**Background**

A maker of small robot arms sells to universities and research labs from a catalogue. Its customers want to handle everyday objects made for people, which a two-jaw gripper does badly. The catalogue needs a bionic dexterous robotic hand: a left hand with four fingers and a thumb, close to human size, that bolts to the arm and runs from the arm's own supply. Labs run it for hours, bump it into tables and do their own repairs.

**Goals**

- Each finger closes on its own. The thumb swings from beside the palm to face the fingers, and bends separately.
- Press with 10 N at each fingertip and 15 N at the thumb tip.
- Cross any driven range in 2 s or less at rated load.
- Make ten grips a minute.
- Keep hold of an object when power fails. A person can then open the grip with a common hand tool.
- Take a knock on the back of an open finger without damage.
- Let a lab change one finger with hand tools, leaving the thumb and palm assembled.

**Constraints**

- 500 hands a year.
- Mass 535 g.
- At most 225 mm from mounting face to longest fingertip. Palm at most 95 mm wide, without the thumb.
- The arm's adapter centres on a 48 mm rim, and holds the hand with four M3 screws on a 30 mm circle and a 3 mm dowel 18 mm from the axis.
- 24 V DC, 48 W at most, and RS-485, through the arm's latched four-pole JST XA plug, which enters the mounting face. USB-C service port in the side of the wrist.
- Indoor use, with dust and crumbs. The drives must be shielded from both.

---

**What a fingertip asks of the knuckle**

Four fingers that close alone and a thumb with two free motions need at least six drives. Each finger also needs a second joint to wrap round an object. A motor for each of those would add four units of 33 g, or 132 g, to a hand that may weigh 535 g. So one motor moves both joints of a finger, through a link.

The link raises the load on the knuckle. On the longest finger, 43 mm to the middle joint and 48 mm beyond it, the pad's crown lies 83 mm above the knuckle. When the finger is straight, the tip turns 1.89 times as fast as the knuckle, about a point 20.3 mm above it. The effective lever is (83 - 20.3) x 1.89 = 119 mm. I estimate its peak over the travel at 133 mm. With the return spring, 10 N then needs 1.36 N m.

The thumb's pad is 74.5 mm from its flexion hinge: 15 N x 74.5 mm = 1.12 N m. For opposition the arm is longest with the thumb low: 22.5 + 74.5 x cos 35° = 83.5 mm, or 1.25 N m.

**Where six motors fit**

A geared motor that gives this torque is 13 mm across and 51 mm long. It cannot lie in a 43 mm finger segment. Motors in a forearm with tendons would use up the length in front of the arm's flange. The four finger motors therefore stand side by side in the palm, under knuckles 20 to 21.5 mm apart. The middle finger's unit ends 50 mm above the mounting face.

The opposition motor lies across the heel, in front of the finger motors, with 1 mm of depth between its back and their fronts. The flexion motor goes inside the thumb. Both thumb units are 46 mm long.

**Holding without power**

A bevel gear at the knuckle would need a brake. The gear head bears 0.2 N m continuously, so the last stage must also give at least 1.36 / 0.2 = 6.8:1, too much for a bevel pair in a 14.5 mm finger. A screw and nut on a crank can lock itself, but over 80° its lever falls to cos 40° = 77 % at both ends, just where a grip may end.

A worm has a constant lever and needs no brake. All six drives use a single-start worm of 9.6 mm pitch diameter on a sector of a 22-tooth wheel, module 0.8. The lead angle is 4.8°. The thread alone locks above a friction of 0.083 x cos 20° = 0.078, and the greased pair has about 0.1.

The price is an efficiency of about 0.38:

- Finger: 0.178 x 22 x 0.38 = 1.49 N m, rated at 1.48, at 216 / 22 rpm = 59°/s.
- Thumb: 0.15 x 22 x 0.38 = 1.25 N m, at 56°/s.

The finger's teeth carry 1.48 / 0.0088 = 168 N, and 205 N at the current limit. That thrust goes into a ball bearing rated at 640 N static, and never into the gear head. The worm is hardened, ground 420 steel; the sector is phosphor bronze, throated so that it touches across its 6 mm rim.

A screwdriver slot in each worm's end opens the grip. A full finger travel takes 80 x 22 / 360 = 4.9 turns. The fingers' slots stand 1 mm out of their housings. The thumb's two are reached through plugged ports.

**A locked finger that still gives way**

A worm that cannot be driven back would pass every knock to its teeth. So a finger's sector is not fixed to the finger. It only pushes the finger shut, and a blow on the back folds the finger away by up to 82°. A flat-wire torsion spring in the middle joint brings it back.

The thumb must be driven both ways, so its sectors are pinned. Each pin is soft 5052 aluminium, 2.02 mm thick, in double shear at 5.2 mm radius: 2 x 3.2 mm² x 138 MPa x 5.2 mm = 4.6 N m. It parts at 55 to 62 N on the pad and is then replaced.

**The link and the hinges**

The link runs from a pin behind and above the knuckle to a pin on the palm side of the fingertip. At 10 N on a straight finger it carries 10 x 40 / 5.2 = 77 N. On its 1.6 x 2.6 mm section that is 18 MPa, plus about 40 MPa because it is bowed to pass sector and spring. The index finger's shorter link carries most, 10 x 40 / 4.9 = 82 N, or about 61 MPa in all. Stainless 303 yields at some 240 MPa, which is ample for gripping.

All ten hinges use the same 2.96 mm hardened pin and two of the same flanged bronze bush.

**The frame from arm to knuckles**

The wrist cap takes the arm's screws, and a turned ring joins it to a milled heel block. A 3 mm palm plate carries four separate knuckle housings, each on two screws. One block for all four knuckles would be stiffer, but then a worn finger could not be changed alone. Heel block, plate, housings and finger segments are aluminium 7075.

**What 500 a year allows**

Most metal parts are milled or turned; the pad backings are cut by laser and the springs coiled. Die casting would need a tool for each shape, and the bearing seats would still have to be machined. The four covers are moulded in PC-ABS, with 1° of draft; the wall is about 1.8 mm on the palm side, and 1.3 mm on the back of the hand and of the thumb. Pads and the thumb's bellows are moulded silicone. Motors, thrust bearings, grooved pins, standoffs and screws are bought.

**Dust and wires**

An acetal guard roofs each finger's gear mesh, and the bellows covers both thumb joints. No wire enters a finger. Only the flexion motor's six leads cross moving joints, in a braid inside the bellows.

The wrist board holds the supply socket, fuse, surge protection and USB-C port. A 60 V P-channel MOSFET of 30 mΩ, its gate clamped at 12 V, guards against a reversed supply. Under an unbroken 2 A it sheds 2² x 0.03 = 0.12 W; a diode that drops 0.5 V would shed 1 W and run hot. The main board behind the finger motors holds the controller and six bridges. All motors at rated load take 4 x 0.32 + 2 x 0.27 = 1.82 A.

**Building and repairing it**

1. Join ring and heel block, then add the opposition drive and the palm plate.
2. Build each finger complete with its motor, and screw it to the plate.
3. Fit the palm cover and knuckle cover, then the thumb and its bellows.
4. Add the wrist cap, main board and back cover.

To change a finger, take off the back cover, unplug the motor, remove the palm cover's two upper screws and slide the knuckle cover up. The finger's two screws can then be reached.

**Check against the brief**

- Separate motions: met. Fingers 80°; thumb opposition 25° to 115° from the palm's plane, and 55° of flexion.
- 10 N at the fingertips: to be tested. The drive gives 1.48 N m against 1.36, if friction is 0.1.
- 15 N at the thumb: to be tested. Flexion has 12 % in hand, opposition at full reach has none. If it falls short there, the controller must draw on the 1.5 N m peak, and the motor's heat be worked out for that.
- 2 s: met. Fingers take 80 / 59 = 1.4 s, opposition 90 / 56 = 1.6 s.
- Ten grips a minute: to be tested. I estimate 0.7 W of heat in a motor.
- Hold without power: to be tested under the arm's vibration. Release by screwdriver: met on the fingers; on the thumb to be tested, since the port in the bellows may shift against its worm at the ends of travel; if it does, its 5 mm hole must be widened.
- Knock on the back of a finger: to be tested.
- Finger change: to be tested. Behind an even seam between palm cover and knuckle cover, three heads of the index and little fingers' screws would lie up to 1 mm behind the palm cover's edge. So the seam dips round these three and clears each head by 0.2 mm; lobes on the knuckle cover fill the dips. It dips only there: lowered all along, it would cut into the bosses of the palm cover's upper screws.
- Mass: missed. I estimate 611 g, 14 % over; the six motors alone are about 195 g. From the other 416 g, 76 g must go: how far frame, housings and thumb can be thinned, at some cost in stiffness, has to be worked out. If that falls short, can the buyer's arm carry the rest?
- Length 203 mm of 225 and palm width 85.5 mm of 95: met.
- Arm interface and both connectors: met. The cap has the 48 mm rim, four M3 threads on a 30 mm circle and a 3 mm dowel hole 18 mm from the axis. A 16 x 11 mm window in its face admits the XA plug, which also brings RS-485 to the main board; the USB-C opening in its side is 9.4 x 3.7 mm.
- 48 W: met, at 24 x 1.82 + 3.3 x 0.2 = 44.3 W under rated load. At their current limits the motors could draw 2.16 A, so the controller paces them and the whole hand stays within 2 A.
- Dust: gears shielded, but the finger hinges stay open. To be tested.

**Weak spots, all still open**

- The tooth load is above the usual limit for continuous running. It acts only at the end of a grip, but wear life needs a test. Before that, wear over hours of ten grips a minute must be worked out; if it is too fast, the teeth need a wider rim, or a coarser module with a thicker worm, so that it still locks.
- The shear pins do not protect an upright thumb from a blow on its flank. I have yet to work out what the thumb base and its hinges bear there, and to thicken the base if it would yield.
- Grip force is inferred from motor current, as there are no touch sensors. Is that enough for the buyer's labs?
- No carrying load is rated for the hooked fingers. What teeth, link and pins bear there must be worked out and proved with a hung weight, lest a load drop on someone.

The thinner parts are not yet in the model that follows, and no hook load is proved. I release no hand until these and the other weak spots are settled.

design.py (build123d, millimetres) builds the pieces and their assembly, and ends with product, the parts list, where each made piece names the folder of its shop programs. Its other words: bodies: what moves as one, the first standing still; joins: how the copies of a body hold; joints: a tree, each at 0 in the pose drawn; stops: copies that meet at the end of a range; loops: pins that close a linkage; couples: gears, screws, belts and cables; followers: pushed along until they touch; springs: their two ends; order: each copy with the way it comes from, and how far; show: about six seconds of the product at work; stands: false if it is held, hung or bolted down; mounted: what a wall, door or bench holds; along: threaded on before the wire is fixed; bends: pressed aside as the other moves; yearly: how many are made in a year; spec: the ratings, loads, sizes and flows of such a product; drives: what moves each axis; tools: tool points with their payload; harnesses: wires and cables with their ends, holds and runs, cut to length. Part 1 of 3:

FILE: design.py
"""Bionic dexterous left hand: five digits, six worm drives, ten joints. The palm faces -y, the fingers point up."""
import math
from bisect import bisect
from functools import cache
from itertools import accumulate

from build123d import *


# ---- Worm drive, in the housing's frame: hinge along x, worm behind it along z, motor below ----
MODULE, TEETH, PRESSURE_ANGLE, BACKLASH = 0.8, 22, 20, 0.09  # 170 N on the teeth at rated torque
WORM_PITCH_D = 9.6  # lead angle 4.8 degrees; with the drag of its journals it locks down to a friction of 0.07
GREASE = "PAO lithium grease NLGI 2, without solids"  # 0.3 g in each worm room, a film in each hinge; friction 0.1
LEAD = math.pi * MODULE
LEAD_ANGLE = math.degrees(math.atan(MODULE / WORM_PITCH_D))
WORM_D, WORM_ROOT_D = WORM_PITCH_D + 2 * MODULE, WORM_PITCH_D - 2.5 * MODULE
WHEEL_R = MODULE * TEETH / 2
WORM_Y = WHEEL_R + WORM_PITCH_D / 2
WORM_HALF, WORM_END, WORM_FOOT, END_PLAY, JOURNAL_D = 3.8, 8.4, 9.4, 0.14, 3.97  # from its middle: thread, upper and lower end
RELEASE_SLOT = (0.8, 1)  # a 3.5 mm screwdriver in the worm's end opens a grip without power
WORM_PLUG = (3, 4)  # rubber cord that shuts the bore of a finger's worm under the slot
WORM_BUSH = (4, 5, 2.6, 6.4, 0.8, 0.05)  # bore, seat, length, flange, its thickness and chamfer; the flange takes the thrust of opening
BUSH_SEAT_Z = WORM_HALF + WORM_BUSH[4]
THRUST_D, THRUST_H, THRUST_WASHER, THRUST_PLAY = 9, 4, 1.4, 0.2  # ball bearing F4-9M takes the thrust of gripping, 205 N at most
THRUST_Z = -WORM_HALF - THRUST_H
SECTOR_W, SECTOR_HUB_R, WEB_R, DOG_Y = 3.8, 2.7, 7.7, -2  # the web's straight edge pushes the finger above the hub, and is the home stop below it
RIM_W, RIM_R, RIM_END_Y = 6, (6.2, 9.8), -1  # the toothed rim wraps 77 degrees of the worm
KEY_R, KEY_ANGLE, KEY_WALL = 5.2, 84, 1.5  # the dowel that carries a thumb sector's torque
# That dowel is a shear pin of soft aluminium. It parts at 4.6 N m, 55 to 62 N on the pad: more than four stalled fingers press there, and less than teeth, pins and mounts bear.
SHEAR_PIN = (2.02, 3, 0.7)  # shank, head and its height; a punch drives the stumps out
MOTOR_D, MOTOR_Z, MOTOR_STAGES = 13, -10.6, {"finger": (19, 30, 2), "thumb": (19, 25, 2)}  # lengths of gear head, motor and encoder
PILOT_D, PILOT_L, MOTOR_PCD, MOTOR_THREAD, MOTOR_SCREW_Z = 4.99, 0.8, 9.5, 3.5, -9.5  # pilot and journal bush share one reamed bore
SHAFT_D, SHAFT_FLAT, SHAFT_L, SOCKET_L, SOCKET_PLAY, SOCKET_RELIEF = 2.5, 0.95, 8.5, 7, 0.08, 2.6  # D shaft; the flat is measured from the axis
SOCKET_MOUTH = 0.6  # round, to clear the end of the shaft's flat, so that no thrust reaches the gear head
CARRIER_D, CARRIER_T = 4, 1  # the last planet carrier keeps the shaft in its head
SPIGOT_D, SPIGOT_TOP, SPIGOT_PLAY, SPIGOT_FLAT, HEAD_NOTCH = 12.8, -6, 0.03, 5.7, 3.2  # the motor flange's seat in the housing, H7
FLANGE_SCREWS, FLANGE_THREAD = [(x, y) for x in (-5.75, 5.75) for y in (-5.75, 5.75)], 3.2

# ---- Hinges: all ten are alike ----
WIDTH, FORK, EARS, SLOT = 14.5, 10.5, 8.4, 4.1  # over and between the outer ears, over and between the inner ears
LEAD_IN, EAR_BEVEL = 0.3, 0.5
THUMB_BEVEL = 1  # on the thumb housing's flanks, over which the bellows slides
EAR_R, HINGE_D, PIN_D, PIN_L, PIN_THREAD = 3.6, 3, 2.96, 14.45, 3.7  # hardened and ground; 400 MPa in its solid middle at peak torque
BUSH_D, BUSH_PRESS = 4, 0.03  # a bush's bore closes to size as it is pressed in
JOURNAL_BUSH = (WORM_BUSH[0] + BUSH_PRESS, WORM_BUSH[1] + BUSH_PRESS, 1.9, 0.15)  # under the thrust bearing: bore, outside, length and chamfer
HINGE_BUSH, HINGE_SCREW = (HINGE_D, BUSH_D, 1.5, 5.5, 0.9, LEAD_IN), (3, 4.5, 1.1)  # the flanges leave 0.3 of side play; the screw's length and low head
DOWEL_D, SHORT_DOWEL_L, DOWEL_CRESTS = 2, 6, 2.03  # the grooved length grips; its three crests are drawn as a round band

# ---- Housings ----
HOUSING_FRONT, HOUSING_BOTTOM, HOUSING_TOP, HOUSING_HUB_R = -5, -8, 7.4, 3.5
HOUSING_BACK, COLLAR_TOP, COLLAR_R = WORM_Y + WIDTH / 2, -2.5, 1.5  # square round the flange's screws, round above them
SHOULDER_Y = (3.3, 7.2)  # the flanks rise to the top, on which the open finger stands
ANCHOR, ANCHOR_R, HORNS, ANCHOR_L = (2.8, 11.8), 2.1, 10.1, 10  # the link's fixed pivot, on two horns inside the finger
MOUNT_Y, THUMB_MOUNT_Y, MOUNT_TOP, MOUNT_END, MOUNT_BACK = -2, 3, -11.5, -19, 6.1  # rebate for a 3 mm plate
MOUNT_HOLES, MOUNT_THREAD = [(-4.5, -14.3), (4.5, -14.3)], 3.7
THUMB_MOUNT_HOLES, MOUNT_DOWELS = [(-2.5, -14.8), (2.5, -14.8)], [(-5.2, -17), (5.2, -17)]  # two dowels take the shear at each thumb housing
THUMB_TONGUE_TOP = MOUNT_TOP - 0.2  # the dowels alone place a thumb housing, so tongue and lug end short of its shoulder
CHIN, THUMB_CHIN = [(HOUSING_FRONT, -9), (-3.8, MOUNT_TOP)], [(HOUSING_FRONT, -5.5), (-3.1, -9), (-3.1, MOUNT_TOP)]
TONGUE_W, TONGUE_TOP, POCKET_BOTTOM, POCKET_BACK = 3.8, -3.5, -5.5, 4.2
LAND_Z, THUMB_STOP_Z, STOP_PLAY = -3.5, -4.2, 0.03  # end stops
WHEEL_ROOM, WHEEL_ROOM_Y, WHEEL_ROOM_Z, ROOM_CORNER, WORM_ROOM_D = 6.6, (DOG_Y - 0.05, 9.6), -10, 1.6, 12
GUARD_R, GUARD_NOSE_Z, GUARD_TAIL, GUARD_PLAY = 10.1, 5, (3.2, 10.9, 8.3), 0.1  # roofs a finger's mesh; its tail's width, end and top

# ---- Fingers ----
KNUCKLE_Y, FINGER_TRAVEL, FOLD = -4, 80, 82  # driven, and folded by a knock until the heel meets the housing
PROXIMAL = {"short": 35, "long": 43}
TIP = {"long": 48, "medium": 39, "short": 35}
FINGERS = {  # knuckle x, z, fan, proximal, tip
    "index": (-31, 107, -2, "short", "long"),
    "middle": (-11, 112, -1, "long", "long"),
    "ring": (9.5, 111.5, 1, "long", "medium"),
    "little": (31, 105.5, 3, "short", "short"),
}
JOINT_Y, JOINT_R, NECK_Y, NECK_L = 3, 4.2, 0.2, 10.8  # middle joint, behind the knuckle axis; the link's pin swings into the neck under it
FRONT_Y, BACK_Y, BACK_R, HEEL_Z, EAR_TOP = -4, (11, 8.6), 4, 4.5, 3.2  # proximal segment
CHANNEL_Y, CHANNEL_Z, BRIDGE_Y, WINDOW_Z, HOOD = 7.3, 8.4, 1.7, 17, 1
PAD_T, PAD_W, PAD_Z, PAD_GAP, PAD_SLOT_W, PAD_SLOT = 2.2, 13.5, 5, 11.5, 3, {"short": 6.5, "long": 9.5}
BACKING_T, BACKING_W, BACKING_Z, BACKING_PLAY, STUD_D, STUDS = 1, 12.3, 7.7, 0.1, 2.5, [(-3, 12.5), (3, 12.5)]  # plate under the pad
CRANK, CRANK_R, CRANK_PIN = (-6.5, 7.5), 2.1, (10, 3.5, 1.2)  # the link's pin in the fingertip, from the middle joint; its length and head
TIP_SLOT, TIP_SLOT_Z, TIP_PAD_Z, TIP_KEY_W, TIP_KEY_Z = 5.4, 11.6, 10.5, 9.5, 12.8
EYE_D, EYE_W, EYE_BORE, LINK_T, LINK_W, LINK_BOWS = 4, 3.8, 2.03, 1.6, 2.6, (0.8, -0.9)
# The return spring opens the finger onto its sector: 20 N mm when open, where the longest finger's weight asks 15, and 37 N mm or 990 MPa when shut
SPRING_WIRE, SPRING_R, SPRING_TURNS, SPRING_PITCH, SPRING_LEG, SPRING_PRELOAD = (1, 0.25), 3.65, 18, 0.27, 7, 118  # flat wire, wound on edge; the pitch leaves room for its inner edge, which thickens
ARBOR = (3.1, 5.9, 5.2, LEAD_IN)  # bore, outside, length and chamfer

# ---- Thumb ----
THUMB_AXIS, THUMB_ARM = (-18, -18, 42), 22.5  # opposition axis and its distance to the flexion axis
OPPOSITION, OPPOSITION_RANGE = 52, (25, 115)  # degrees from -x toward -y; at both ends the folded bellows has room between housing and palm
FLEXION, FLEXION_RANGE = 65, (35, 90)  # degrees above level
BASE_SLOT, BASE_BACK_END, BASE_NOTCH_R = 8.7, 8, 3  # the ears are deepest at their roots, where a side load on the thumb twists the bar
OPPOSITION_BACK, FLEXION_BACK, BASE_BAR = (8, 4), (6, 3), (12, 13.5)  # where each fork's straight back starts, and the square length that both run out into
# In the frame of the thumb's own housing: distance from the hinge, x0, x1, palm side, back, fullness
THUMB_ROWS = [(25, -11.7, 11.7, -0.5, 24.5, 2.3), (38, -11.6, 11.6, 0, 24, 2.3), (52, -11.2, 11.2, 1.8, 23.4, 2.3), (60, -11, 11, 0, 22.6, 2.3),
              (65, -10.5, 10.5, -1.8, 20.4, 2.3), (74.5, -8.8, 8.8, -2.5, 14.2, 2.3), (80.5, -6.4, 6.4, -0.5, 9.8, 2.3), (82.8, -3.8, 3.8, 1.9, 7.4, 2.2), (83.5, -1.2, 1.2, 3.9, 5.7, 2)]
CUFF_AT, CUFF_L, CUFF, CUFF_GROOVE_W, CUFF_GROOVE = THUMB_ROWS[0][0], 4, (10.7, 11.5), 2.5, 0.8  # spigot, with a groove for the bellows' bead
THUMB_MID = (THUMB_ROWS[0][3] + THUMB_ROWS[0][4]) / 2
THUMB_SPLIT, THUMB_WALL, BED_CORNER = 13, 1.3, 3.1
MOTOR_BEDS = [((-6.7, 7.2), (0, 59), 9.1), ((-5.7, 7.2), (0, 50), 6.1), ((-5.7, 9.4), (27, 57.7), 7.5), ((-3.2, 3.2), (27, 58), 6.8),
              ((-5.7, 6.3), (27, 49), 3.8)]  # pockets for motor and leads: x, distance, floor
THUMB_SCREW_AT, THUMB_SCREW_HOLE, THUMB_SCREW_SEAT, THUMB_BOSS_D, THUMB_PEG_AT, THUMB_PEG_D = (-8.9, -38), 2.4, 7.5, 4.4, 66, 2
THUMB_PAD_LINE = [(-7, -45), (11.5, -61.5), (8.5, -73), (-0.5, -89)]
THUMB_KEY, THUMB_KEY_W = [(13, -53), (5.5, -55), (2.5, -61), (1, -65), (1, -72), (5.8, -80), (13, -80)], 7

# ---- Bellows: centre, heading from -x, rise, half width, half height; four flat ribs, each with a deep fold behind it ----
BELLOWS_ROWS = [(-20, -20.5, 40, 71, 0, 18, 18.5), (-21, -23.3, 39.8, 69, 0, 18, 18.7), (-25, -29.2, 39.5, 64, 2, 18, 19), (-29.3, -34.7, 39.5, 58, 6, 17.5, 19),
                (-33.6, -39.4, 40.2, 54, 11, 17, 19.2), (-37.5, -43.7, 41.7, 52, 18, 15.8, 18.8), (-40.4, -47.2, 46.5, 52, 31, 14.8, 16.8), (-42.8, -50.1, 52.6, 52, 47, 13.2, 14.4)]
BELLOWS_RIB, BELLOWS_WALL, BELLOWS_NECK, BELLOWS_BEAD = 1.4, 0.6, 1.3, 1.5
FOLD_DEPTHS, FOLD_MOUTH, FOLD_FLOOR = (3.8, 3.6, 2.2, 1.1), 0.19, 0.06  # under the rows, and half widths as shares of a span; the folds pay out the thumb's travel
THUMB_HOLE, THUMB_HOLE_Z = (14.8, 16), 41  # half sizes, seen along y, and centre
# A plugged port lies in line with each thumb worm's slot: one in the palm cover's flank, one under the bellows
PLUG_HOLE, PLUG_HEAD, PLUG_HEAD_H, PLUG_PANEL, PLUG_BARB, PLUG_L, PLUG_RECESS = 5, 7, 0.8, 1.5, 6, 3.2, 7.4
FLANK_PORT_Z, BELLOWS_PORT_Z, BELLOWS_PORT_TILT, PORT_COLLAR = 22.1, 17, 30, (9, 4.8)  # along the worms' axes; the collar's size and depth

# ---- Covers: z, x0, x1, palm side, back, fullness (back, palm), parting ----
WALL, DRAFT = 1.8, 1
HAND_ROWS = [(17.5, -24.3, 24.3, -24.3, 24.3, (2, 2), 0), (20, -29.5, 30.5, -24.5, 24.5, (2.2, 2.2), 0), (24, -35, 36.5, -24.5, 24.6, (2.5, 2.5), 0),
             (33, -40, 41.5, -24.3, 24.9, (3.4, 3), 0), (44, -41.5, 43.5, -23, 25.5, (4.8, 3.4), 0), (56, -42, 43.5, -20, 25.8, (5.6, 4), 0), (68, -42, 43.3, -17, 25.7, (5.6, 4.6), 0),
             (80, -42, 43, -15.5, 25.4, (5.6, 5), 0), (93, -42, 42.8, -14.7, 24.1, (6.4, 5), 0), (99, -42, 42.5, -13.2, 23.2, (7, 5), 0), (104, -41.8, 42.2, -9, 22.3, (7.5, 5), 0),
             (107, -41.6, 41.8, -5.5, 21.4, (7.3, 5), 0), (109, -41.2, 41.4, -3, 20, (6.8, 5), 0)]
ROOM_ROWS = [(16, -21.5, 21.5, -22.3, 22.7, (2, 2), 0), (19.5, -23.5, 23.8, -22.6, 23, (2, 2), 0), (21.7, -28.5, 29.5, -22.7, 23.1, (2.2, 2.2), 0), (25.3, -33.6, 35.1, -22.7, 23.2, (2.5, 2.5), 0),
             (33.5, -38.3, 39.8, -22.5, 23.6, (3.4, 3), 0), (44, -39.7, 41.7, -21.2, 24.2, (4.8, 3.4), 0), (56, -40.2, 41.7, -18.1, 24.5, (5.6, 4), 0), (68, -40.2, 41.5, -15.2, 24.4, (5.6, 4.6), 0),
             (80, -40.2, 41.2, -13.7, 24.1, (5.6, 5), 0), (93, -40.2, 41, -12.9, 22.8, (6.4, 5), 0), (98.5, -40.2, 40.7, -11.5, 21.9, (7, 5), 0), (103, -40, 40.4, -7.5, 21, (7.5, 5), 0),
             (106.5, -39.8, 40, -3.5, 20.1, (7.3, 5), 0)]
COVER_BOTTOM, COVER_TOP = 18, 108.3
ARCH = [(-48, 84.5), (-34, 84.6), (-21, 87.4), (-7, 89.8), (9, 88.6), (24, 85.2), (38, 84), (50, 84)]  # the line that seam and ribs follow
SEAM, SEAM_GAP, WEB_Z = 5.6, 0.3, 9.4  # above the arch
SEAM_DIPS, SEAM_DIP = (1, 6, 7), (4.9, 3.9)  # the knuckle holes round which the seam dips; width of a dip in the palm cover, and of the knuckle cover's lobe in it
WEB_CORES = [(-20.8, 99.4), (-0.8, 101.4), (19.9, 98.4)]
WEB_STEPS, WEB_STEP = [(-21.2, 98.4, 25), (-0.8, 100.4, 0), (20, 97.6, -20)], (2.4, 1.7)  # the scoops' bevel runs on across each web: x, z and slant; its depth and rise
WEB_DIP, WEB_DIP_R = 0.6, 4  # hollow in the top of each web
RIB_H, RIBS, RIB_END = 0.9, [(0, 4.4, -37, 0), (7.5, 4.4, -37, 0), (15.2, 4.8, 3, 2.8), (24.5, 9, 6, 3)], 40  # below the arch, width, left end and its slant
SCOOP_DEPTH, SCOOP_W, SCOOP_MOUTH, SCOOP_R, SCOOP_BEVEL, SCOOP_WALL, KNUCKLE_PLAY = 11.5, 16.8, 18, 3, 1.1, 1.1, 0.45
MOUND_CROWN = [(-38.3, 40), (-37, 56), (-32, 69), (-16, 67.3), (-5, 65), (-1, 55), (-1.3, 39), (-7, 25.5), (-20, 20.6), (-33, 26)]
MOUND_FOOT = [(-39.6, 40), (-39, 60), (-33, 74), (-15, 76.5), (-1, 74), (4.5, 58), (3.5, 38), (-5, 22), (-20, 19.6), (-33.8, 25.4)]
MOUND_STEPS = [(-0.3, -0.1), (1, 0.3), (4, 0.65), (8, 0.87), (12.5, 1)]  # depth, share of the way from crown to foot
PALM_SCREWS = [(-21.5, -10.2, 89.7), (20.5, -10.2, 88), (35, -9, 55), (4.5, -16, 23)]  # where each boss bears
PALM_RECESS, BACK_RECESS, BOSS_FLOOR, BOSS_WALL, TAB_W = 3.5, 4.5, 1.2, 1.1, 5

# ---- Wrist ----
WRIST_D, WRIST_BORE, CAP_H, DECK_Z, DECK_T = 48, 42, 4, 17.8, 2
GROOVES, GROOVE_W, GROOVE_DEPTH = (13, 15.2), 0.6, 0.4
CAP_BORE, CAP_FLOOR, CAP_TOP, CAP_CHAMFER, CAP_PLAY = 36, 1.5, 10.3, 2, 0.06
PORT_ANGLE, PORT_Z, PORT_TAB_W, PORT_TAB_R, PORT, PORT_POCKET = 12, 6.6, 13, 2, (9.4, 3.7), (11, 22.2)  # the port clears a USB-C receptacle, 8.94 x 3.26
PORT_FACE = 23.4  # spot face, 0.35 before the receptacle, so that a plug's overmould lets it go home
PORT_SLOT, PORT_SLOT_Y = 3.3, -15.3  # the slots beside the tab, and their inner ends
CAP_KEY, CAP_KEY_ANGLE, CAP_KEY_PLAY = (14.4, 1), 225, 0.4  # low key in the ring's edge
CAP_SCREW_Z, CAP_SCREW_R, CAP_SCREW_RECESS, CAP_SCREW_ANGLES = 7.8, 22.2, 3.3, (45, 135, 225, 315)
# Three M3 screws from below draw the ring's edge onto the cap with 2 kN each, and the joint gapes only at some 60 N m; the radial screws lock it
TIE_R, TIE_ANGLES, TIE_L, TIE_RECESS, TIE_SEAT, TIE_BOSS_W, TIE_LOBE_W, TIE_LOBE_Z = 18.5, (90, 210, 330), 12, 5.8, 3.1, 7.4, 6.4, CAP_TOP + 0.2
SOCKET_AT, SOCKET_WINDOW = (0, -3), (16, 11)  # for the host's latched JST XA plug
ARM_PCD, ARM_BOSS_W, ARM_BOSS_TOP = 30, 6, 5.2  # four M3 threads for the arm's adapter, which centres on the rim
ARM_DOWEL_AT, ARM_DOWEL_D, ARM_DOWEL_DEPTH = (18, 0, 0), 3, 4  # H7; the adapter's dowel clocks the hand and takes its torque
WRIST_BOARD_D, WRIST_BOARD_Z, WRIST_BOARD_HOLES, BOARD_T = 33, 8.25, [(-13, 0), (13, 0)], 1
WRIST_TONGUE, WRIST_BOSS_W, BOARD_THREAD, PORT_FLOOR = (10.7, 22), 5, 3.8, 4.4

# ---- Chassis ----
FOOT_W, FOOT_FRONT, FOOT_BACK, FOOT_TOP = 28, PALM_SCREWS[3][1], 14.5, 24
FOOT_SCREWS, FOOT_DOWELS = [(-10.5, -5), (10.5, -5), (-10.5, 10), (10.5, 10)], [(-10.5, 2.5), (10.5, 2.5)]
WIRE_SLOT_AT, WIRE_SLOT, FOOT_WINDOW = (0, 6), (15, 7), (15, 17.5)
POST_X, POST_KNEE, LUG_BOTTOM, MOTOR_ROOM_D = 2, 29, 33.8, 13.8  # the post is cranked round the opposition motor
HEAD_X, HEAD_FRONT, HEAD_BOTTOM, HEAD_TOP = -11, -13, 52.5, 60
PLATE_T, PLATE_FRONT, PLATE_BOTTOM = MOUNT_Y - HOUSING_FRONT, KNUCKLE_Y + HOUSING_FRONT, 50.5
PLATE_BACK = PLATE_FRONT + PLATE_T
PLATE_SCREWS = [(-7, 56), (1.5, 56), (10, 56)]
PLATE_OUTLINE = [(-12, PLATE_BOTTOM), (38, PLATE_BOTTOM), (37.5, 90), (20, 92), (4, 96), (-6, 96), (-21, 93.5), (-37.5, 91), (-36, 70), (-12, 59)]
PLATE_WINDOWS, PLATE_WINDOW = [(-9.5, 77), (9, 77)], (11, 22)
STANDOFFS, STANDOFF_AF, STANDOFF_STUD, LONG_STANDOFF, SHORT_STANDOFF = [(-20, 66), (19, 66), (-20, 83), (19, 83)], 4, 3, 23, 4
STANDOFF_THREAD = 3.5
FOOT_STANDOFF = (0, 21.9)
BOARD_Y = PLATE_BACK + LONG_STANDOFF
BOARD_OUTLINE = [(-36, 54), (37.5, 54), (37.5, 62), (33, 66), (33, 87), (-32, 87), (-32, 66), (-36, 62)]
SOCKETS = {"index": -31, "thumb flexion": -21.1, "middle": -11.2, "wrist": 0.7, "ring": 12.6, "thumb opposition": 22.5, "little": 32.4}  # x on the board's lower edge
BACK_SCREWS = [(x, BOARD_Y + BOARD_T + SHORT_STANDOFF, z) for x, z in STANDOFFS] + [(FOOT_STANDOFF[0], FOOT_BACK + SHORT_STANDOFF, FOOT_STANDOFF[1])]

# ---- Electrics ----
VOLTS, AMPS, MOTOR_AMPS = 24, 2, {"finger": 0.32, "thumb": 0.27}
WRIST_NETS = [*["+24V"] * 3, *["GND"] * 3, "RS485_A", "RS485_B", "USB_DP", "USB_DM"]
SOCKET_Y, LOOP_Z = BOARD_Y + BOARD_T + 1.5, 38  # the leads turn under the main board's edge
CLIP_BASE, CLIP_BORE, CLIP_WALL, CLIP_L, CLIP_Z = (6, 6, 0.6), 2.7, 0.6, 3, 2

PITCH = {1.6: 0.35, 2: 0.4, 3: 0.5}
CLEARANCE = {1.6: 1.8, 2: 2.2, 3: 3.4}
COUNTERSINK_D = 4.6
LOW = (Align.CENTER, Align.CENTER, Align.MIN)
UPRIGHT = Plane((0, 0, 0), x_dir=(0, 0, 1), z_dir=(0, 1, 0))
HANGING = Plane((0, 0, 0), x_dir=(0, 0, -1), z_dir=(0, 1, 0))


# ======== Sculpted bodies ========

def section(x, y0, y1, z0, z1, n, mid, side, spans):
    """The outline across X at x: y0 to y1 wide at height mid, z0 to z1 high, of fullness n above and below. A half alone leans in from mid, for draft."""
    y, half, edges = (y0 + y1) / 2, (y1 - y0) / 2, []
    for high, power in zip((z1 - mid, z0 - mid), n):
        lean = 0.03 * abs(high) * bool(side)
        turns = [k * math.pi / 400 for k in range(401)]
        rise = [abs(math.sin(t)) ** (2 / power) if 0 < k < 400 else 0 for k, t in enumerate(turns)]
        fine = [Vector(x, y + (half - lean * r) * math.copysign(abs(math.cos(t)) ** (2 / power), math.cos(t)), mid + high * r) for t, r in zip(turns, rise)]
        run = [0, *accumulate((b - a).length for a, b in zip(fine, fine[1:]))]
        spots = [(bisect(run, s := run[-1] * k / spans) - 1, s) for k in range(1, spans)]
        points = [fine[0], *(fine[i] + (fine[i + 1] - fine[i]) * ((s - run[i]) / (run[i + 1] - run[i])) for i, s in spots), fine[-1]]
        ways = [Vector(0, -lean, way * high).normalized() * (run[-1] / spans) for way in (1, -1)]
        edges.append(Edge.make_spline(points, ways, parameters=list(range(spans + 1)), scale=False))
    return Wire([edges[side < 0], Edge.make_line((x, y0, mid), (x, y1, mid))] if side else edges)


def between(rows, steps, s):
    """The row at distance s, on curves that pass through the given rows and never overshoot them."""
    rates = [[(v - u) / h for u, v in zip(a, b)] for a, b, h in zip(rows, rows[1:], steps)]
    slopes = [rates[0], *([2 * p * q / (p + q) if p * q > 0 else 0 for p, q in zip(a, b)] for a, b in zip(rates, rates[1:])), rates[-1]]
    k = 0
    while k < len(steps) - 1 and s > steps[k]:
        s, k = s - steps[k], k + 1
    t, h = s / steps[k], steps[k]
    return [(1 + 2 * t) * (1 - t) ** 2 * a + t * (1 - t) ** 2 * h * p + t * t * (3 - 2 * t) * b + t * t * (t - 1) * h * q
            for a, b, p, q in zip(rows[k], rows[k + 1], slopes[k], slopes[k + 1])]


def body(rows, side=0, grow=0, past=0, at=UPRIGHT, count=26, spans=10):
    """A smooth solid through rows. side: only the half behind (1) or before (-1) the parting, and past beyond it; grow: so much larger all round."""
    flat = [(*r[:5], *(r[5] if isinstance(r[5], tuple) else (r[5], r[5])), r[6] if len(r) > 6 else (r[3] + r[4]) / 2) for r in rows]
    steps = [math.hypot(b[0] - a[0], max(abs(v - u) for u, v in zip(a[1:5], b[1:5]))) for a, b in zip(flat, flat[1:])]
    even = [between(flat, steps, i * sum(steps) / (count - 1)) for i in range(count)]
    return Solid.make_loft([at * section(x, y0 - grow, y1 + grow, z0 - grow, z1 + grow, (above, below), mid - side * past, side, spans)
                            for x, y0, y1, z0, z1, above, below, mid in even])


def loop(points):
    return Wire([Edge.make_spline([Vector(p) for p in points], periodic=True, parameters=list(range(len(points) + 1)))])


def oval(plane, half_w, half_h, n=2.3):
    """A full ellipse on a plane."""
    turns = [math.radians(a) for a in range(180, 540, 15)]
    reach = [(abs(math.cos(t)) ** n + abs(math.sin(t)) ** n) ** (-1 / n) for t in turns]
    return loop([plane.from_local_coords((half_w * r * math.cos(t), half_h * r * math.sin(t))) for t, r in zip(turns, reach)])


def band(rings):
    small, large = sorted((rings[0], rings[-1]), key=lambda ring: ring.length)
    level = all(abs(Plane(Face(large)).to_local_coords(small @ t).Z) < 1e-4 for t in (0, 0.3, 0.6))
    return Face(large, [small]) if level else Shell.make_loft(rings).face()


def sewn(runs):
    """The solid that is lofted through each run of rings, and from each run to the next."""
    links = [[a[-1], b[0]] for a, b in zip(runs, runs[1:]) if a[-1] is not b[0]]
    return Solid(Shell([Face(runs[0][0]), *map(band, runs + links), Face(runs[-1][-1])])).fix()


# ======== Plain features ========

def polar(r, degrees, centre=(0, 0)):
    return centre[0] + r * math.cos(math.radians(degrees)), centre[1] + r * math.sin(math.radians(degrees))


def swung(point, degrees):
    """A point of a sketch, turned about its origin."""
    return tuple(Vector(point).rotate(Axis.Z, degrees))[:2]


def front(y):
    """The plane at y as seen from the palm side: sketch x and z on it; it extrudes toward -y."""
    return Plane.XZ.offset(-y)


def block(xs, ys, zs):
    return Solid.make_box(xs[1] - xs[0], ys[1] - ys[0], zs[1] - zs[0], Plane((xs[0], ys[0], zs[0])))


def across(width):
    return -width / 2, width / 2


def rod(d, start, way, length, draft=0):
    """A cylinder, or with draft a cone that widens along its way."""
    plane = Plane(start, z_dir=way)
    return Solid.make_cone(d / 2, d / 2 + length * math.tan(math.radians(draft)), length, plane) if draft else Solid.make_cylinder(d / 2, length, plane)


def prism(points, width):
    """An outline of (y, z) points, drawn out to both sides of x = 0."""
    return Solid.extrude(Face(Wire.make_polygon([(-width / 2, y, z) for y, z in points])), (width, 0, 0))


def tapped(d, start, way, depth):
    """A blind thread with the drilled hole under it."""
    return rod(d, start, way, depth).fuse(rod(d - PITCH[d], start, way, depth + 2 * PITCH[d]))


def countersunk(start, way, depth):
    """A hole for an ISO 10642 M2 screw."""
    return rod(CLEARANCE[2], start, way, depth).fuse(rod(COUNTERSINK_D, start, way, 1.5, -45))


def lead_in(d, start, way):
    """The chamfer at the mouth of a hole."""
    return rod(d + 2 * LEAD_IN, start, way, 2 * LEAD_IN, -45)


def dowel_seat(start):
    """A reamed hole along y through a tongue, into which a grooved pin is driven flush."""
    return rod(DOWEL_D, start, (0, 1, 0), PLATE_T).fuse(lead_in(DOWEL_D, start, (0, 1, 0)))


def turned(profile):
    """Revolves (diameter, z) points about z."""
    return Solid.revolve(Face(Wire.make_polygon([(d / 2, 0, z) for d, z in profile])), 360, Axis.Z)


# ======== Worm drive ========

def pin_hole(d, at, width):
    """A reamed hole along x through (y, z), with a lead-in at each end."""
    half = width / 2
    profile = [(0, half + 1), (d + 2 * LEAD_IN, half + 1), (d + 2 * LEAD_IN, half), (d, half - LEAD_IN)]
    return Pos(0, *at) * Plane.YZ.location * turned([*profile, *((u, -v) for u, v in profile[::-1])])


def flank_edges(part, where):
    """The edges of a finger's two flanks whose middles lie where(y, z)."""
    return [e for e in part.edges() if abs((e @ 0.5).X) > WIDTH / 2 - 0.01 and where((e @ 0.5).Y, (e @ 0.5).Z)]


def mount_holes(thumb):
    return THUMB_MOUNT_HOLES if thumb else MOUNT_HOLES


def make_housing(thumb=False):
    """Holds worm and sector. A finger's has horns for the link and a tongue that hides the teeth; the thumb's has a floor that stops the base."""
    mount, top = THUMB_MOUNT_Y if thumb else MOUNT_Y, ANCHOR[1] + ANCHOR_R
    chin = THUMB_CHIN if thumb else CHIN
    heel = [(MOUNT_BACK, MOUNT_END)] if thumb else [(mount + 2.5, MOUNT_END), (MOUNT_BACK, MOUNT_TOP)]
    land = [swung((-2.3, HEEL_Z - STOP_PLAY), FOLD), (HOUSING_FRONT, LAND_Z)]  # the folded finger's heel lands here
    with BuildPart() as part:
        with BuildSketch(Plane.YZ):
            Circle(HOUSING_HUB_R)
            Polygon((mount, MOUNT_END), *heel, (MOUNT_BACK, HOUSING_BOTTOM), (HOUSING_BACK, HOUSING_BOTTOM), (HOUSING_BACK, HOUSING_TOP), (SHOULDER_Y[1], HOUSING_TOP),
                    (SHOULDER_Y[0], HOUSING_HUB_R), (0, HOUSING_HUB_R), polar(HOUSING_HUB_R, 153), *land, *chin, (mount, MOUNT_TOP), align=None)
        extrude(amount=WIDTH / 2, both=True)
        chamfer(flank_edges(part, lambda y, z: y < MOUNT_BACK - 0.1 and z > MOUNT_TOP + 0.1), THUMB_BEVEL if thumb else EAR_BEVEL)
        fillet(part.edges().filter_by(Axis.Z).group_by(Axis.Y)[-1], COLLAR_R)
        with BuildSketch(Plane.XY.offset(COLLAR_TOP)):
            with Locations((0, WORM_Y)):
                Rectangle(2 * WIDTH, WIDTH, align=LOW[1:])
                Circle(WIDTH / 2, mode=Mode.SUBTRACT)
        extrude(amount=WIDTH, mode=Mode.SUBTRACT)
        # Room for the inner ears
        if thumb:
            with BuildSketch(Plane.XY.offset(THUMB_STOP_Z)):
                with Locations((0, MOUNT_BACK - 10)):
                    RectangleRounded(FORK, 20, 2.05)
            extrude(amount=20, mode=Mode.SUBTRACT)
        else:
            with BuildSketch(front(POCKET_BACK)) as pocket:
                with Locations((0, POCKET_BOTTOM)):
                    Rectangle(FORK, 20, align=LOW[1:])
                    Rectangle(TONGUE_W, TONGUE_TOP - POCKET_BOTTOM, align=LOW[1:], mode=Mode.SUBTRACT)
                fillet(pocket.vertices().group_by(Axis.Y)[0], 1.55)
            extrude(amount=12, mode=Mode.SUBTRACT)
            with BuildSketch(Plane.YZ):
                with Locations(ANCHOR):
                    Circle(ANCHOR_R)
                Polygon((POCKET_BACK, 0), (SHOULDER_Y[1], 0), (WHEEL_ROOM_Y[1], HOUSING_TOP), polar(ANCHOR_R, 42, ANCHOR), polar(ANCHOR_R, 222, ANCHOR), (POCKET_BACK, HOUSING_TOP), align=None)
            extrude(amount=HORNS / 2, both=True)
            add(pin_hole(DOWEL_D, ANCHOR, HORNS), mode=Mode.SUBTRACT)
        # Room for the sector, whose home stop is its front wall
        with BuildSketch(Plane.XY.offset(WHEEL_ROOM_Z)):
            with Locations((0, sum(WHEEL_ROOM_Y) / 2)):
                RectangleRounded(WHEEL_ROOM, WHEEL_ROOM_Y[1] - WHEEL_ROOM_Y[0], ROOM_CORNER)
        extrude(amount=top + 1 - WHEEL_ROOM_Z, mode=Mode.SUBTRACT)
        # Seat of the motor flange (H7), worm room, seat of the upper bush (H7)
        seat = WORM_BUSH[1]
        add(Pos(0, WORM_Y) * turned([(0, HOUSING_BOTTOM), (SPIGOT_D + 2 * LEAD_IN, HOUSING_BOTTOM), (SPIGOT_D, HOUSING_BOTTOM + LEAD_IN), (SPIGOT_D, SPIGOT_TOP + 0.1),
                                     (WORM_ROOM_D, SPIGOT_TOP + 0.1), (WORM_ROOM_D, BUSH_SEAT_Z), (seat + 2 * LEAD_IN, BUSH_SEAT_Z), (seat, BUSH_SEAT_Z + LEAD_IN),
                                     (seat, HOUSING_TOP), (0, HOUSING_TOP)]), mode=Mode.SUBTRACT)
        add(pin_hole(HINGE_D, (0, 0), WIDTH), mode=Mode.SUBTRACT)
        add([tapped(1.6, (x, WORM_Y + y, HOUSING_BOTTOM), (0, 0, 1), FLANGE_THREAD) for x, y in FLANGE_SCREWS], mode=Mode.SUBTRACT)
        add([tapped(2, (x, mount, z), (0, 1, 0), MOUNT_THREAD) for x, z in mount_holes(thumb)], mode=Mode.SUBTRACT)
        if thumb:
            add([rod(EYE_BORE, (x, mount, z), (0, 1, 0), MOUNT_THREAD) + lead_in(EYE_BORE, (x, mount, z), (0, 1, 0)) for x, z in MOUNT_DOWELS], mode=Mode.SUBTRACT)
    return part.part


def make_knuckle_housing():
    return make_housing()


def make_thumb_housing():
    return make_housing(thumb=True)


def guard_slot():
    """The room of the link's eye between the guard's cheeks."""
    return block(across(EYE_W + 3 * GUARD_PLAY), (-30, ANCHOR[0] + EYE_D / 2 + 2 * GUARD_PLAY), (HOUSING_TOP, WINDOW_Z))


def make_mesh_guard():
    """Keeps dirt out of a finger's mesh, and grease in. It hangs on the anchor dowel; its tail lies on the housing, its nose on the room's back wall."""
    width, back, (tail_w, tail_end, tail_top) = WHEEL_ROOM - 2 * GUARD_PLAY, WHEEL_ROOM_Y[1] - GUARD_PLAY, GUARD_TAIL
    with BuildPart() as part:
        with BuildSketch(Plane.YZ):
            Polygon(ANCHOR, (GUARD_NOSE_Z, GUARD_NOSE_Z), (back + 1, GUARD_NOSE_Z), (back, HOUSING_TOP + 0.1), polar(EYE_D / 2, 42, ANCHOR), align=None)
            Circle(GUARD_R, mode=Mode.SUBTRACT)
            with Locations(ANCHOR):
                Circle(EYE_D / 2)
                Circle((DOWEL_D + GUARD_PLAY) / 2, mode=Mode.SUBTRACT)
        extrude(amount=width / 2, both=True)
        with BuildSketch():
            RectangleRounded(width, 2 * back, ROOM_CORNER - GUARD_PLAY)
        extrude(amount=WINDOW_Z, mode=Mode.INTERSECT)
        add(block(across(tail_w), (back - ROOM_CORNER, tail_end), (HOUSING_TOP, tail_top)))
        add(guard_slot(), mode=Mode.SUBTRACT)
    return part.part


def worm_profile(stock, way):
    """(diameter, z) of the upper (1) or lower (-1) half, from its end inward; stock is left on journal and shoulder for grinding."""
    journal, shoulder, end = JOURNAL_D + 2 * stock, WORM_HALF - END_PLAY / 2 + stock, WORM_END if way > 0 else WORM_FOOT
    return [(d, way * z) for d, z in ((journal - 2 * LEAD_IN, end), (journal, end - LEAD_IN), (journal, shoulder), (WORM_D, shoulder))]


def worm_blank(stock=0):
    return turned([(0, WORM_END), *worm_profile(stock, 1), *worm_profile(stock, -1)[::-1], (0, -WORM_FOOT)])


def d_shaft(d, flat, z, length):
    return rod(d, (0, 0, z), (0, 0, 1), length).cut(block((flat, d), (-d, d), (z, z + length)))


def make_worm():
    slope, outer = math.tan(math.radians(PRESSURE_ANGLE)), WORM_D / 2 + 0.1
    half = lambda r: LEAD / 4 + (r - WORM_PITCH_D / 2) * slope
    groove = Face(Wire.make_polygon([(r, 0, way * half(r)) for r, way in ((WORM_ROOT_D / 2, -1), (outer, -1), (outer, 1), (WORM_ROOT_D / 2, 1))]))
    one_turn = Solid.sweep(groove, Wire([Edge.make_helix(LEAD, LEAD, WORM_PITCH_D / 2)]), is_frenet=True).rotate(Axis.Z, 90)
    with BuildPart() as part:
        add(worm_blank())
        for k in range(-3, 3):
            add(Pos(0, 0, k * LEAD) * one_turn, mode=Mode.SUBTRACT)
        add(d_shaft(SHAFT_D + SOCKET_PLAY, SHAFT_FLAT + SOCKET_PLAY / 2, -WORM_FOOT, SOCKET_L), mode=Mode.SUBTRACT)
        add(rod(SOCKET_RELIEF, (0, 0, SOCKET_L - WORM_FOOT), (0, 0, 1), 2 * WORM_END), mode=Mode.SUBTRACT)  # the broach passes right through
        add(rod(SOCKET_RELIEF, (0, 0, -WORM_FOOT), (0, 0, 1), SOCKET_MOUTH), mode=Mode.SUBTRACT)
        add(block(across(WORM_D), across(RELEASE_SLOT[0]), (WORM_END - RELEASE_SLOT[1], WORM_END)), mode=Mode.SUBTRACT)
    return part.part


def tooth_gap(z):
    """The gap between two teeth at z from the wheel's middle: the involutes that mate with the worm's own section there."""
    worm_r, slope = WORM_PITCH_D / 2, math.tan(math.radians(PRESSURE_ANGLE))
    reach, floor = math.hypot(worm_r, z), WORM_Y - math.sqrt((worm_r + 1.25 * MODULE) ** 2 - z * z)
    middle, half = MODULE / 2 * math.atan(z / worm_r), LEAD / 4 + BACKLASH / 2 - (reach - worm_r) * slope
    radii, flanks = [floor + (RIM_R[1] + 0.2 - floor) * k / 8 for k in range(9)], []
    for way in (-1, 1):
        base = WHEEL_R / math.hypot(1, slope * worm_r / reach + way * MODULE / 2 * z / reach ** 2)
        involute = lambda r: math.tan(a := math.acos(min(base / r, 1))) - a
        turns = [(middle + way * half) / WHEEL_R + way * (involute(r) - involute(WHEEL_R)) for r in radii]
        flanks.append([Vector(*polar(r, math.degrees(a)), z) for r, a in zip(radii, turns)][::-way])
    right, left = flanks
    return Wire([Edge.make_spline(right, parameters=list(range(9))), Edge.make_line(right[-1], left[0]),
                 Edge.make_spline(left, parameters=list(range(9))), Edge.make_line(left[-1], right[0])])


def sector_blank(outer=RIM_R[1]):
    first, key = 360 / TEETH, polar(KEY_R, KEY_ANGLE)
    with BuildPart() as part:
        with BuildSketch():
            Circle(WEB_R)
            Polygon((DOG_Y, -12), (12, -12), polar(12, first), polar(RIM_R[0] - 1, first), polar(DOWEL_D / 2 + KEY_WALL, 20, key), (key[0], 12), (DOG_Y, 12),
                    align=None, mode=Mode.INTERSECT)
            Circle(SECTOR_HUB_R)
        extrude(amount=SECTOR_W / 2, both=True)
        with BuildSketch():
            Circle(outer)
            Circle(RIM_R[0], mode=Mode.SUBTRACT)
            Polygon((RIM_END_Y, 0), (RIM_END_Y, -12), (12, -12), polar(12, first), (0, 0), align=None, mode=Mode.INTERSECT)
        extrude(amount=RIM_W / 2, both=True)
        add([Plane.YZ.location.inverse() * pin_hole(d, at, SECTOR_W) for d, at in ((HINGE_D, (0, 0)), (DOWEL_D, key))], mode=Mode.SUBTRACT)
    return part.part


def make_worm_sector():
    """A throated worm wheel, which touches its worm along lines across the whole rim"""
    gap = Solid.make_loft([tooth_gap((RIM_W / 2 + 0.1) * k / 3) for k in range(-3, 4)])
    with BuildPart() as part:
        add(sector_blank())
        Torus(WORM_Y, WORM_PITCH_D / 2 - MODULE, rotation=(0, 0, 180), mode=Mode.SUBTRACT)
        for k in range(-6, 2):
            add(Rot(0, 0, k * 360 / TEETH) * gap, mode=Mode.SUBTRACT)
    return part.part


def make_motor_flange():
    """Shuts the worm room and carries thrust bearing, journal bush and motor; the motor's screws lie sunk under the bearing."""
    spigot, seat, cup = SPIGOT_D - SPIGOT_PLAY, WORM_BUSH[1], THRUST_D + 2 * THRUST_PLAY
    with BuildPart() as part:
        add(turned([(0, HOUSING_BOTTOM), (spigot, HOUSING_BOTTOM), (spigot, SPIGOT_TOP - LEAD_IN), (spigot - 2 * LEAD_IN, SPIGOT_TOP), (cup + 2 * LEAD_IN, SPIGOT_TOP),
                    (cup, SPIGOT_TOP - LEAD_IN), (cup, THRUST_Z), (0, THRUST_Z)]))
        add(block(across(WIDTH), (-WIDTH, -SPIGOT_FLAT), (HOUSING_BOTTOM, 0)), mode=Mode.SUBTRACT)  # the sector passes here
        add(block(across(WIDTH), across(HEAD_NOTCH + 0.2), (THRUST_Z, 0)), mode=Mode.SUBTRACT)
        with BuildSketch(Plane.XY.offset(MOTOR_Z)):
            RectangleRounded(WIDTH, WIDTH, COLLAR_R)
            with Locations(FLANGE_SCREWS):
                Circle(CLEARANCE[1.6] / 2, mode=Mode.SUBTRACT)
        extrude(amount=HOUSING_BOTTOM - MOTOR_Z)
        with Locations([(x, 0, THRUST_Z) for x in across(MOTOR_PCD)]):
            CounterBoreHole(CLEARANCE[1.6] / 2, HEAD_NOTCH / 2, THRUST_Z - MOTOR_SCREW_Z)
        add(turned([(0, MOTOR_Z), (seat + 2 * LEAD_IN, MOTOR_Z), (seat, MOTOR_Z + LEAD_IN), (seat, THRUST_Z - LEAD_IN), (seat + 2 * LEAD_IN, THRUST_Z),
                    (0, THRUST_Z)]), mode=Mode.SUBTRACT)
    return part.part


def make_hinge_pin():
    with BuildPart() as part:
        end = [(0, PIN_L / 2), (PIN_D - LEAD_IN, PIN_L / 2), (PIN_D, PIN_L / 2 - LEAD_IN)]
        add(turned([*end, *((d, -z) for d, z in end[::-1])]))
        add([tapped(2, (0, 0, way * PIN_L / 2), (0, 0, -way), PIN_THREAD) for way in (1, -1)], mode=Mode.SUBTRACT)
    return part.part


def bush_profile(bore, seat, length, flange, thickness, edge):
    """(diameter, z) down the outside, and up the bore; the flange's outer face leads into its fork, and its mouth leads the pin."""
    d, hole = seat + BUSH_PRESS, bore + BUSH_PRESS
    return [(d - LEAD_IN, length), (d, length - LEAD_IN), (d, 0), (flange, 0), (flange, edge - thickness), (flange - 2 * edge, -thickness),
            (hole + 2 * LEAD_IN, -thickness), (hole, LEAD_IN - thickness), (hole, length)]


def make_bush(sizes):
    with BuildPart() as part:
        add(turned(bush_profile(*sizes)))
    return part.part


def make_sleeve(bore, outside, length, edge):
    with BuildPart() as part:
        end = [(bore, length / 2 - edge), (bore + 2 * edge, length / 2), (outside - 2 * edge, length / 2), (outside, length / 2 - edge)]
        add(turned([*end, *((d, -z) for d, z in end[::-1])]))
    return part.part


def make_journal_bush():
    """Pressed flush with the thrust bearing's seat, on which the punch stops."""
    return make_sleeve(*JOURNAL_BUSH)


def shear_pin_profile():
    """(diameter, z) from the point to the head."""
    shank, head, height = SHEAR_PIN
    return [(shank - LEAD_IN, EARS), (shank, EARS - LEAD_IN), (shank, 0), (head, 0), (head, -height)]


def make_drive_dowel():
    with BuildPart() as part:
        add(turned([(0, EARS), *shear_pin_profile(), (0, -SHEAR_PIN[2])]))
    return part.part


# ======== Fingers ========

def proximal_back(length):
    """Two (y, z) points on the straight, tapering back of a proximal segment."""
    return (BACK_Y[0], HOUSING_TOP + STOP_PLAY), (BACK_Y[1], length + HOOD)


def proximal_pockets(length):
    """Width, floor and lower end of the channel, of the middle joint's fork, and of the rebate for the pad's backing."""
    return (FORK, CHANNEL_Y, CHANNEL_Z), (FORK, BACK_Y[1] + 0.5, length + HOOD + 1.5), (BACKING_W + 2 * BACKING_PLAY, FRONT_Y + BACKING_T, BACKING_Z - BACKING_PLAY)


def make_proximal(size):
    length = PROXIMAL[size]
    joint, (low, high), neck = Vector(JOINT_Y, length), proximal_back(length), length - NECK_L
    with BuildPart() as part:
        # Body, whose flanks stand on the housing when the finger is open
        with BuildSketch(Plane.YZ):
            with BuildLine():
                Polyline((NECK_Y - 2, neck), (FRONT_Y, neck), (FRONT_Y, HEEL_Z), (SHOULDER_Y[0], HEEL_Z), (SHOULDER_Y[1] - 1, low[1]), low, high, (high[0] - 1, high[1] + 2),
                         joint + polar(JOINT_R, 70))
                ThreePointArc(joint + polar(JOINT_R, 70), joint + polar(JOINT_R, 140), joint + polar(JOINT_R, 200))
                Polyline(joint + polar(JOINT_R, 200), (NECK_Y, length - 4.5), (NECK_Y, neck + 2))
                RadiusArc((NECK_Y, neck + 2), (NECK_Y - 2, neck), 2)
            make_face()
        extrude(amount=WIDTH / 2, both=True)
        chamfer(flank_edges(part, lambda y, z: y < high[0] - 1 and z > neck - 0.1), EAR_BEVEL)
        with BuildSketch(Plane((0, *low), x_dir=(1, 0, 0), z_dir=(0, high[0] - low[0], high[1] - low[1]))):
            with Locations((0, -15)):
                RectangleRounded(WIDTH, 30, BACK_R)
        extrude(amount=60, both=True, mode=Mode.INTERSECT)
        # Window for the horns, the link and the sector's rim
        with BuildSketch(front(BRIDGE_Y)):
            RectangleRounded(FORK, 2 * WINDOW_Z, 2.1)
        extrude(amount=-20, mode=Mode.SUBTRACT)
        # Inner ears
        with BuildSketch(Plane.YZ):
            Circle(EAR_R)
            Polygon((-EAR_R, 0), (EAR_R, 0), (EAR_R, EAR_TOP), (BRIDGE_Y, EAR_TOP), (BRIDGE_Y, HEEL_Z), (FRONT_Y, HEEL_Z), align=None)
        extrude(amount=EARS / 2, both=True)
        # Slot for the sector, which pushes on the bar in front of it
        with BuildSketch(front(0)):
            RectangleRounded(SLOT, 2 * HEEL_Z, 1.55)
        extrude(amount=10, both=True, mode=Mode.SUBTRACT)
        add(block(across(SLOT), (DOG_Y - STOP_PLAY, 10), (0, CHANNEL_Z + 1)), mode=Mode.SUBTRACT)
        for width, floor, start in proximal_pockets(length):
            with BuildSketch(front(floor)):
                with Locations((0, start)):
                    RectangleRounded(width, 2 * length, 2.1, align=LOW[1:])
            extrude(amount=20, mode=Mode.SUBTRACT)
        add([pin_hole(BUSH_D, (0, 0), EARS), pin_hole(HINGE_D, (JOINT_Y, length), WIDTH)], mode=Mode.SUBTRACT)
    return part.part


def pad_outline(size, width, bottom, corner):
    """Of a proximal pad or its backing, with the slot into which the link dives."""
    top = PROXIMAL[size] - PAD_GAP
    with BuildSketch(mode=Mode.PRIVATE) as face:
        with Locations((0, bottom)):
            Rectangle(width, top - bottom, align=LOW[1:])
        with Locations((0, top)):
            RectangleRounded(PAD_SLOT_W, 2 * PAD_SLOT[size], 1, mode=Mode.SUBTRACT)
        fillet(face.vertices().group_by(Axis.Y)[0], corner)
        fillet(face.vertices().group_by(Axis.Y)[-1], 0.8)
    return face.sketch

def make_pad_backing(size):
    """A plate that bridges the channel under the pad."""
    outline = pad_outline(size, BACKING_W, BACKING_Z, 2.2)
    with BuildPart() as part:
        with BuildSketch(front(FRONT_Y + BACKING_T)):
            add(outline)
            with Locations(STUDS):
                Circle(STUD_D / 2, mode=Mode.SUBTRACT)
        extrude(amount=BACKING_T)
    return part.part


def make_proximal_pad(size):
    outline = pad_outline(size, PAD_W, PAD_Z, 3)
    with BuildPart() as part:
        with BuildSketch(front(FRONT_Y)):
            with Locations((0, PAD_Z)):
                RectangleRounded(PAD_W, PROXIMAL[size], 3, align=LOW[1:])
        extrude(amount=PAD_T)
        fillet(part.faces().sort_by(Axis.Y)[0].edges(), 1.6)
        with BuildSketch(front(FRONT_Y)):
            add(outline)
        extrude(amount=PAD_T, mode=Mode.INTERSECT)
        add([rod(STUD_D, (x, FRONT_Y, z), (0, 1, 0), BACKING_T) for x, z in STUDS])  # they key it to its backing
    return part.part


def tip_rows(size):
    """From the middle joint up: z, x0, x1, palm side, back, fullness, and the line between core and pad. The last third leans toward the palm."""
    length, n = TIP[size], (2.5, 3)
    lean = (length - TIP["short"]) / 6
    return [(5, -7.2, 7.2, -7.5, 6, n, -1.5), (11, -7.2, 7.2, -8, 6, n, -1.5), (0.5 * length, -7.1, 7.1, -8.3, 4.8, n, -2),
            (length - 8, -7, 7, -11 - lean, 1.2 - lean, n, -3.8 - lean), (length - 3.5, -6.1, 6.1, -10.6 - lean, -1.2 - lean, n, -5 - lean),
            (length - 1, -3.9, 3.9, -8.8 - lean, -3.4 - lean, 2.3, -5.7 - lean), (length, -1, 1, -6.8 - lean, -5.4 - lean, 2, -6 - lean)]


def tip_key_steps(size):
    """Floor and upper end of each step of the pocket that lightens the core and keys the pad."""
    _, _, middle, crown, *_ = tip_rows(size)
    return [(middle[4] - 3, middle[0] + 2), (crown[4] - 2.2, crown[0] - 2)]


def tip_key(size):
    """That pocket."""
    with BuildPart(mode=Mode.PRIVATE) as key:
        for floor, end in tip_key_steps(size):
            with BuildSketch(front(floor)):
                with Locations((0, TIP_KEY_Z)):
                    RectangleRounded(TIP_KEY_W, end - TIP_KEY_Z, 2.1, align=LOW[1:])
            extrude(amount=floor + 6.5)
    return key.part


def make_tip_core(size):
    with BuildPart() as part:
        add(body(tip_rows(size), side=1))
        add(tip_key(size), mode=Mode.SUBTRACT)
        with BuildSketch(Plane.YZ):
            Circle(EAR_R)
            with Locations(CRANK):
                Circle(CRANK_R)
            Polygon(polar(EAR_R, 212), (EAR_R, 0), (EAR_R, TIP_PAD_Z - 0.1), (CRANK[0] - 0.5, TIP_PAD_Z - 0.1), polar(CRANK_R, 145, CRANK),
                    polar(CRANK_R, 212, CRANK), align=None)
        extrude(amount=EARS / 2, both=True)
        # Slot for link and spring; the spring's leg lies on its floor
        with BuildSketch(front(CHANNEL_Y - JOINT_Y)):
            RectangleRounded(TIP_SLOT, 2 * TIP_SLOT_Z, 2.05)
        extrude(amount=20, mode=Mode.SUBTRACT)
        add([pin_hole(BUSH_D, (0, 0), EARS), pin_hole(DOWEL_D, CRANK, EARS)], mode=Mode.SUBTRACT)
    return part.part


def make_tip_pad(size):
    with BuildPart() as part:
        add(body(tip_rows(size), side=-1))
        with BuildSketch(front(10)):
            with Locations((0, TIP_PAD_Z)):
                RectangleRounded(WIDTH + 1, 2 * TIP[size], 4, align=LOW[1:])
        extrude(amount=30, mode=Mode.INTERSECT)
        add(tip_key(size))
    return part.part


def link_eyes(size):
    """The link's two pins, as (y, z) in the housing's frame."""
    return Vector(ANCHOR), Vector(JOINT_Y, PROXIMAL[size]) + CRANK


def make_link(size):
    low, high = link_eyes(size)
    way = (high - low).normalized()
    side = Vector(way.Y, -way.X)
    spine = [low, low + way * 4 + side * LINK_BOWS[0], high - way * 9 + side * LINK_BOWS[1], high]  # bowed to pass sector and spring
    with BuildPart() as part:
        with BuildSketch(Plane.YZ):
            Polygon(*[p + side * LINK_W / 2 for p in spine], *[p - side * LINK_W / 2 for p in spine[::-1]], align=None)
        extrude(amount=LINK_T / 2, both=True)
        with BuildSketch(Plane.YZ):
            with Locations(low, high):
                Circle(EYE_D / 2)
        extrude(amount=EYE_W / 2, both=True)
        add([pin_hole(EYE_BORE, (p.X, p.Y), EYE_W) for p in (low, high)], mode=Mode.SUBTRACT)
    return part.part


def spring_splay():
    """Degrees by which each leg leans back, so that its end lies on its floor."""
    return math.degrees(math.asin((CHANNEL_Y - JOINT_Y - SPRING_R - SPRING_WIRE[0] / 2) / SPRING_LEG))


def spring_leg(way):
    """Root and end of the leg in the fingertip (1) or in the proximal segment (-1), from the middle joint."""
    x, root = way * SPRING_TURNS * SPRING_PITCH / 2, polar(SPRING_R, -way * spring_splay())
    return Vector(x, *root), Vector(x, *polar(SPRING_LEG, way * (90 - spring_splay()), root))


def make_return_spring():
    """A torsion spring; its close coils are drawn as a ring"""
    deep, thick = SPRING_WIRE
    with BuildPart() as part:
        with BuildSketch(Plane.YZ):
            Circle(SPRING_R + deep / 2)
            Circle(SPRING_R - deep / 2, mode=Mode.SUBTRACT)
        extrude(amount=(SPRING_TURNS * SPRING_PITCH + thick) / 2, both=True)
        for root, end in map(spring_leg, (1, -1)):
            with BuildSketch(Plane(root, x_dir=(1, 0, 0), z_dir=end - root)):
                Rectangle(thick, deep)
            extrude(amount=SPRING_LEG)
    return part.part


def make_spring_arbor():
    return make_sleeve(*ARBOR)


# ======== Thumb ========

FAR_FORK = Plane((0, 0, THUMB_ARM), x_dir=(0, -1, 0), z_dir=(0, 0, -1)).location


def base_key(travel):
    """Where a fork's dowel lies, so that its sector is on the home stop at the start of the travel."""
    return polar(KEY_R, KEY_ANGLE - travel[0])


def base_fork(travel, back, run_out, length):
    """A fork on x with its bar along z. Its flat shoulder lands on the housing's floor at the end of the travel."""
    key, side = base_key(travel), EARS / 2
    heel, notch = (swung((y, THUMB_STOP_Z + STOP_PLAY), -travel[1]) for y in (-1.5, HOUSING_FRONT - 1.5))
    with BuildPart(mode=Mode.PRIVATE) as fork:
        with BuildSketch(Plane.YZ) as ear:
            Circle(EAR_R)
            Polygon(polar(EAR_R, -35), back, (back[0], BASE_BACK_END), (side, length), (-side, length), (-side, run_out), notch, heel, polar(EAR_R, 190), align=None)
            if travel[1] > 90:
                fillet(ear.vertices().sort_by_distance(notch)[0], BASE_NOTCH_R)
        extrude(amount=side, both=True)
        with BuildSketch(front(0)):
            RectangleRounded(SLOT, 2 * BASE_SLOT, 1.6)
        extrude(amount=EARS, both=True, mode=Mode.SUBTRACT)
        add([pin_hole(BUSH_D, (0, 0), EARS), pin_hole(DOWEL_D, key, EARS)], mode=Mode.SUBTRACT)
    return fork.part


def make_thumb_base():
    """A square bar along z with a fork at each end, the two hinges square to each other."""
    forks = [base_fork(OPPOSITION_RANGE, OPPOSITION_BACK, *BASE_BAR), FAR_FORK * base_fork(FLEXION_RANGE, FLEXION_BACK, *(THUMB_ARM - z for z in BASE_BAR[::-1]))]
    with BuildPart() as part:
        add(forks)
    return part.part


@cache
def thumb_skin():
    return body(THUMB_ROWS, at=HANGING, count=30)


def cuff_ring(at, grow):
    return oval(Plane((0, THUMB_MID, -at), x_dir=(1, 0, 0), z_dir=(0, 0, -1)), CUFF[0] + grow, CUFF[1] + grow)


def cuff(start, length, grow=0):
    """The oval spigot on which the bellows ends."""
    return Solid.extrude(Face(cuff_ring(start, grow)), (0, 0, -length))


def grooved_cuff():
    return [cuff(CUFF_AT - CUFF_L, CUFF_L - CUFF_GROOVE_W), cuff(CUFF_AT - CUFF_L + 1, CUFF_L, -CUFF_GROOVE)]


def thumb_pad_room(grow=0):
    """All that lies on the pad's side of its seat, less the rib that keys it."""
    line = [(y - grow, z) for y, z in THUMB_PAD_LINE]
    key = [(y - grow, z + math.copysign(grow, z + 70)) for y, z in THUMB_KEY]
    return prism([(line[0][0], 0), *line, (line[-1][0], -120), (-40, -120), (-40, 0)], 80).cut(prism(key, THUMB_KEY_W + 2 * grow))
